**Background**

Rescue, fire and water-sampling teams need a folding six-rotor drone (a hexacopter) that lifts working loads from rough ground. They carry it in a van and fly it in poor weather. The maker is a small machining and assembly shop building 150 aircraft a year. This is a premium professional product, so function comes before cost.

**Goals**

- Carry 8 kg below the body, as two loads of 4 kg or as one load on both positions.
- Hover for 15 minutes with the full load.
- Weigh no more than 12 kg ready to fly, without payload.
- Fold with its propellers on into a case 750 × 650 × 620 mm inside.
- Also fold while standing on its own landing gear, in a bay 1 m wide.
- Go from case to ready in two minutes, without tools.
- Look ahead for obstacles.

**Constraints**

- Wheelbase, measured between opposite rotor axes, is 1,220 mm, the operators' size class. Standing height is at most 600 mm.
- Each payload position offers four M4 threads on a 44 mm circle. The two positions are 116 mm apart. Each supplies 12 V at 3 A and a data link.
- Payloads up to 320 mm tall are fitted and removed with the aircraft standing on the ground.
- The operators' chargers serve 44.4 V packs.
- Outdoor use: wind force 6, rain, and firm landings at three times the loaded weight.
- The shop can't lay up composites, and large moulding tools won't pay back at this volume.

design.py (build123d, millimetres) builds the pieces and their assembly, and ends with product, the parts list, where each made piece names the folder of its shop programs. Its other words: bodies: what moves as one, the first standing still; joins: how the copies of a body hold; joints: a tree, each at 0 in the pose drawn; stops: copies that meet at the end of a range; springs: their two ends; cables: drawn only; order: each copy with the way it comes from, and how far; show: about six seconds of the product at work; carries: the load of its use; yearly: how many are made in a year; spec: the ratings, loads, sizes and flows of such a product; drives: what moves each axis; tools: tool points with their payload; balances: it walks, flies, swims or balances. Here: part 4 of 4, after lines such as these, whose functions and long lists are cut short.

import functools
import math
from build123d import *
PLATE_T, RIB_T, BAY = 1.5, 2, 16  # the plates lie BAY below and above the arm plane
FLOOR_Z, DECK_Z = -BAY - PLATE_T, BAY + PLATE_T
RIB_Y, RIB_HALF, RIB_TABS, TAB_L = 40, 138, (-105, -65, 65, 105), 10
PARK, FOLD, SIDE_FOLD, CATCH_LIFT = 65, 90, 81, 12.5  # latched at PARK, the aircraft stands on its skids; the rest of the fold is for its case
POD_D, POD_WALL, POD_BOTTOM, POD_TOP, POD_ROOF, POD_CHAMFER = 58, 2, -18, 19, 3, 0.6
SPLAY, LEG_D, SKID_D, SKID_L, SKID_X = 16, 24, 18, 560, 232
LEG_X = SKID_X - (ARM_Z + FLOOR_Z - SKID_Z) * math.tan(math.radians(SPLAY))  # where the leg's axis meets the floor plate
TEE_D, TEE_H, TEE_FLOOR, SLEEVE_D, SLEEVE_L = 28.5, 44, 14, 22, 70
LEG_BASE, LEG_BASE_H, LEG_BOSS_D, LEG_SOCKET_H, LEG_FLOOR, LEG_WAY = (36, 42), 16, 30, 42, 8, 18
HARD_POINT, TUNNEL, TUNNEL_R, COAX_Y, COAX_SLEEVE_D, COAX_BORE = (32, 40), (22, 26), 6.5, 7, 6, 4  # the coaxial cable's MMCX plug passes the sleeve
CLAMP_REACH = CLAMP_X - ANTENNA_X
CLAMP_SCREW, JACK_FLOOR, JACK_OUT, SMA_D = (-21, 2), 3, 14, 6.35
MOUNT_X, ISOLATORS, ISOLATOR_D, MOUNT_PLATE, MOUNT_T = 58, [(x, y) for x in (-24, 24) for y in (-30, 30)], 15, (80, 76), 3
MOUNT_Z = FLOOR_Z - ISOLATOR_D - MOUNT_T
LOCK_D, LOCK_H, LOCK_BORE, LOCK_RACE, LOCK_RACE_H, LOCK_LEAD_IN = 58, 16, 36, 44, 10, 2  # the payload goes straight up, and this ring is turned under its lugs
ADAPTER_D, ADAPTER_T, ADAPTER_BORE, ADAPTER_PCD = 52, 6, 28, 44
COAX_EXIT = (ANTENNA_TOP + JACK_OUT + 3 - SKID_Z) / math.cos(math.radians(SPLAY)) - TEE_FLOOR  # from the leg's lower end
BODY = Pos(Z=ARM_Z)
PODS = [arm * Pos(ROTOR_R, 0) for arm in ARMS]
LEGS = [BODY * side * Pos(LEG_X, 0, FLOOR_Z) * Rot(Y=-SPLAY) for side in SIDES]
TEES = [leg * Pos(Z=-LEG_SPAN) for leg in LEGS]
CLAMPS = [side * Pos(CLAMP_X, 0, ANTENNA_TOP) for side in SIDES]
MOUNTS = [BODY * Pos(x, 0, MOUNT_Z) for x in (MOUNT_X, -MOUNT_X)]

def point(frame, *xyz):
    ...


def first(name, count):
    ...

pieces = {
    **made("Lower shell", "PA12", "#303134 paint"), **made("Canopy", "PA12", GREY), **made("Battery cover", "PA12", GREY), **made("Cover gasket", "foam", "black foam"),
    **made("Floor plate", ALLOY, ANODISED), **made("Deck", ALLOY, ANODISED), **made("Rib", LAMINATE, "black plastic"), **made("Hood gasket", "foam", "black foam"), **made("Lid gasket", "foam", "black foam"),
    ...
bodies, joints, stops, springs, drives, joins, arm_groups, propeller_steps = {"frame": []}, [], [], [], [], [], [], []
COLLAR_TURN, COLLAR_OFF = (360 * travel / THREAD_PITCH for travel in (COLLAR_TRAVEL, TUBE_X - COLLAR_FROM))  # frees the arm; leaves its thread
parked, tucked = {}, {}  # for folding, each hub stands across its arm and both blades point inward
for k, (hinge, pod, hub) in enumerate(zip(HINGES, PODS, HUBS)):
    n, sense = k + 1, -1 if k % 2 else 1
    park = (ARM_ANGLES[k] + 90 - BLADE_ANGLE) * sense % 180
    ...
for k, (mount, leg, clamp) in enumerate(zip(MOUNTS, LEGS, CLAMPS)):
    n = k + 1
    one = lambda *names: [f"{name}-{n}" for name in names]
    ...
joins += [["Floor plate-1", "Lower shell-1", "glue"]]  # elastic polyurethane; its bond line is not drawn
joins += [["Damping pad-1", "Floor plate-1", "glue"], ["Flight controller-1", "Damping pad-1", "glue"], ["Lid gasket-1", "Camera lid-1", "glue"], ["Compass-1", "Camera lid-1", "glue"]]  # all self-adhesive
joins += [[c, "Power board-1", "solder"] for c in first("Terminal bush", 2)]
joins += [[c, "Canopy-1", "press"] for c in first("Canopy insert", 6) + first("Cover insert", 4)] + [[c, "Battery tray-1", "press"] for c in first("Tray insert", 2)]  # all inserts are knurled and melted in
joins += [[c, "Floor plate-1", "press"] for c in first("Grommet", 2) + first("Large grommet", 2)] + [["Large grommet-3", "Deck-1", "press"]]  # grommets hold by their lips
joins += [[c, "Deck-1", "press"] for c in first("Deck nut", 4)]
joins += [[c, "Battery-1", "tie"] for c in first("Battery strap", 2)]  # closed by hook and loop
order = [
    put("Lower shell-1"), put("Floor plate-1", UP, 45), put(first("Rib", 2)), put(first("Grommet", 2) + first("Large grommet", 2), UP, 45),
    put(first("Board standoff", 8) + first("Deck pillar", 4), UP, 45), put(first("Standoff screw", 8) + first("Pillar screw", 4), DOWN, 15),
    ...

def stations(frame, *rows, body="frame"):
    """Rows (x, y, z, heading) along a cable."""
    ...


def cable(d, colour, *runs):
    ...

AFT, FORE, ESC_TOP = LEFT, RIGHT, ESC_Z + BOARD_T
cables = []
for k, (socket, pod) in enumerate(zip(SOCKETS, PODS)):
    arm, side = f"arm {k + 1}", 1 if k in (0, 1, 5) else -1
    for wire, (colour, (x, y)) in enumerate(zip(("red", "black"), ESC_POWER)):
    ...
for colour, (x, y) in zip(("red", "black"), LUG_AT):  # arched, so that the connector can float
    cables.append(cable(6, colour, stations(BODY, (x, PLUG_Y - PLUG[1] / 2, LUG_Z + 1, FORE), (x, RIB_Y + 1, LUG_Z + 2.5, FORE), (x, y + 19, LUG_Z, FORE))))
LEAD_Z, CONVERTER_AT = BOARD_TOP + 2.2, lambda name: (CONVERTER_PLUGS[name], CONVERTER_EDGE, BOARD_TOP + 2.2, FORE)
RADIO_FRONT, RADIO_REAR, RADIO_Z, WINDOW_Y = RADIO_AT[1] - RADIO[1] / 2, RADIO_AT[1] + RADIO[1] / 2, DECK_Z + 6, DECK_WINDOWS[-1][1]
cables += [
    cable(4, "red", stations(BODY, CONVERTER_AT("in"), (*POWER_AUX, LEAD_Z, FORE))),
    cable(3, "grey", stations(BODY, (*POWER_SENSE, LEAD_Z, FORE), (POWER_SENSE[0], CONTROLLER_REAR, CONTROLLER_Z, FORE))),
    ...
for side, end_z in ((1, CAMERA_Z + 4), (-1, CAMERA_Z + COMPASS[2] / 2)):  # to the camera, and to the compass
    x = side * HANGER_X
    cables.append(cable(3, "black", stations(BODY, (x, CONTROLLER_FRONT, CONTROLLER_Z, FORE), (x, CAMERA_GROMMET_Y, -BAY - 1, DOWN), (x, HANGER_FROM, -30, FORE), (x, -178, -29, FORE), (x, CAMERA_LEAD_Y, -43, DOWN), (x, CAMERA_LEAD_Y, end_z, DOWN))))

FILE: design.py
for k, (side, name) in enumerate(((1, "payload left"), (-1, "payload right"))):
    x, tail, data_x = side * MOUNT_X, MOUNT_Z + MOUNT_T + 3, -80 + 2 * side
    cables.append(cable(3, "black", stations(BODY, CONVERTER_AT(name), (side * 50, RIB_Y + 8, -8.5, (side * 0.4, -1, -0.1)), (side * 57, 24, -9, (side * 0.2, -1, 0)), (x, 12, -8.5, FORE), (x, 2, -BAY - 1.5, DOWN), (x, 2, tail, DOWN))))
    under_board = [(x - 11, -1, -9, IN)] + ([] if k else [(0, 2, -12, IN), (-62, 4, -8.5, IN)])
    cables.append(cable(3, "grey", stations(BODY, (x, -1.5, tail, UP), (x, -1.5, -BAY - 2.5, UP), *under_board, (data_x, WINDOW_Y - 4, 6, UP), (data_x, RADIO_FRONT, RADIO_Z, AFT))))
    if k:
        start = stations(BODY, (-104, RADIO_FRONT, RADIO_Z, FORE), (-115, 15, DECK_Z + 9, (-0.3, -1, 0)))
    else:  # it crosses under the deck
        start = stations(BODY, (-97, RADIO_FRONT, RADIO_Z, FORE), (-91, WINDOW_Y - 2, BAY, (1, -0.7, -0.7)), (-70, WINDOW_Y - 4, 13.5, OUT), (74, WINDOW_Y, 13.5, OUT), (LEG_X - 9, COAX_Y, DECK_Z + 10, OUT))
    cables.append(cable(2, "black", start, stations(BODY, (side * LEG_X, COAX_Y, DECK_Z + 1, DOWN), (side * LEG_X, COAX_Y, -BAY, DOWN)), stations(LEGS[k], (0, 3 * side, -LEG_SOCKET_H, DOWN)),
                        stations(TEES[k], (0, 0, TEE_FLOOR + COAX_EXIT + 12, DOWN), (-LEG_D / 2 + 0.5, 0, TEE_FLOOR + COAX_EXIT, IN)), stations(CLAMPS[k], (4 - CLAMP_REACH, 0, JACK_OUT - 2, IN))))

every = lambda joint, value: {f"{joint} {n}": value for n in range(1, 7)}
show = [{"move": {**parked, **tucked, **every("collar", COLLAR_TURN), **every("catch", CATCH_LIFT)}, "seconds": 1}, {"move": every("fold", PARK), "seconds": 1},
        {"move": every("catch", 0), "seconds": 0.3}, {"move": every("catch", CATCH_LIFT), "seconds": 0.3}, {"move": every("fold", 0), "seconds": 1},
        {"move": {**{name: 0 for name in tucked}, **every("collar", 0), **every("catch", 0)}, "seconds": 1}, {"move": {name: angle + 1800 for name, angle in parked.items()}, "seconds": 2.4, "steady": True}]

product = {
    "name": "Folding six-rotor industrial drone (hexacopter)",
    "yearly": 150,
    "pieces": pieces, "bodies": bodies, "joins": joins, "joints": joints, "stops": stops, "springs": springs, "drives": drives, "cables": cables, "order": order, "show": show,
    "balances": True,
    "tools": [{"on": f"Payload adapter-{k + 1}", "at": point(mount, ADAPTER_PCD / 2, 0, -LOCK_H - ADAPTER_T), "payload_kg": 4} for k, mount in enumerate(MOUNTS)],  # 8 kg in all, as two loads or as one on both
    "carries": [{"on": first("Payload adapter", 2), "newtons": 80}],
    "spec": {"grams": 12000,
             "volts": 44.4, "watts": 2900, "run_hours": 0.25, "rpm": 6000, "use": "outdoor",
             "loads": [{"on": "Motor pod-2", "newtons": 110, "way": [0, 0, 1], "at": point(PODS[1], 0, 0, POD_TOP)}]},  # the proof load, twice the peak thrust
}
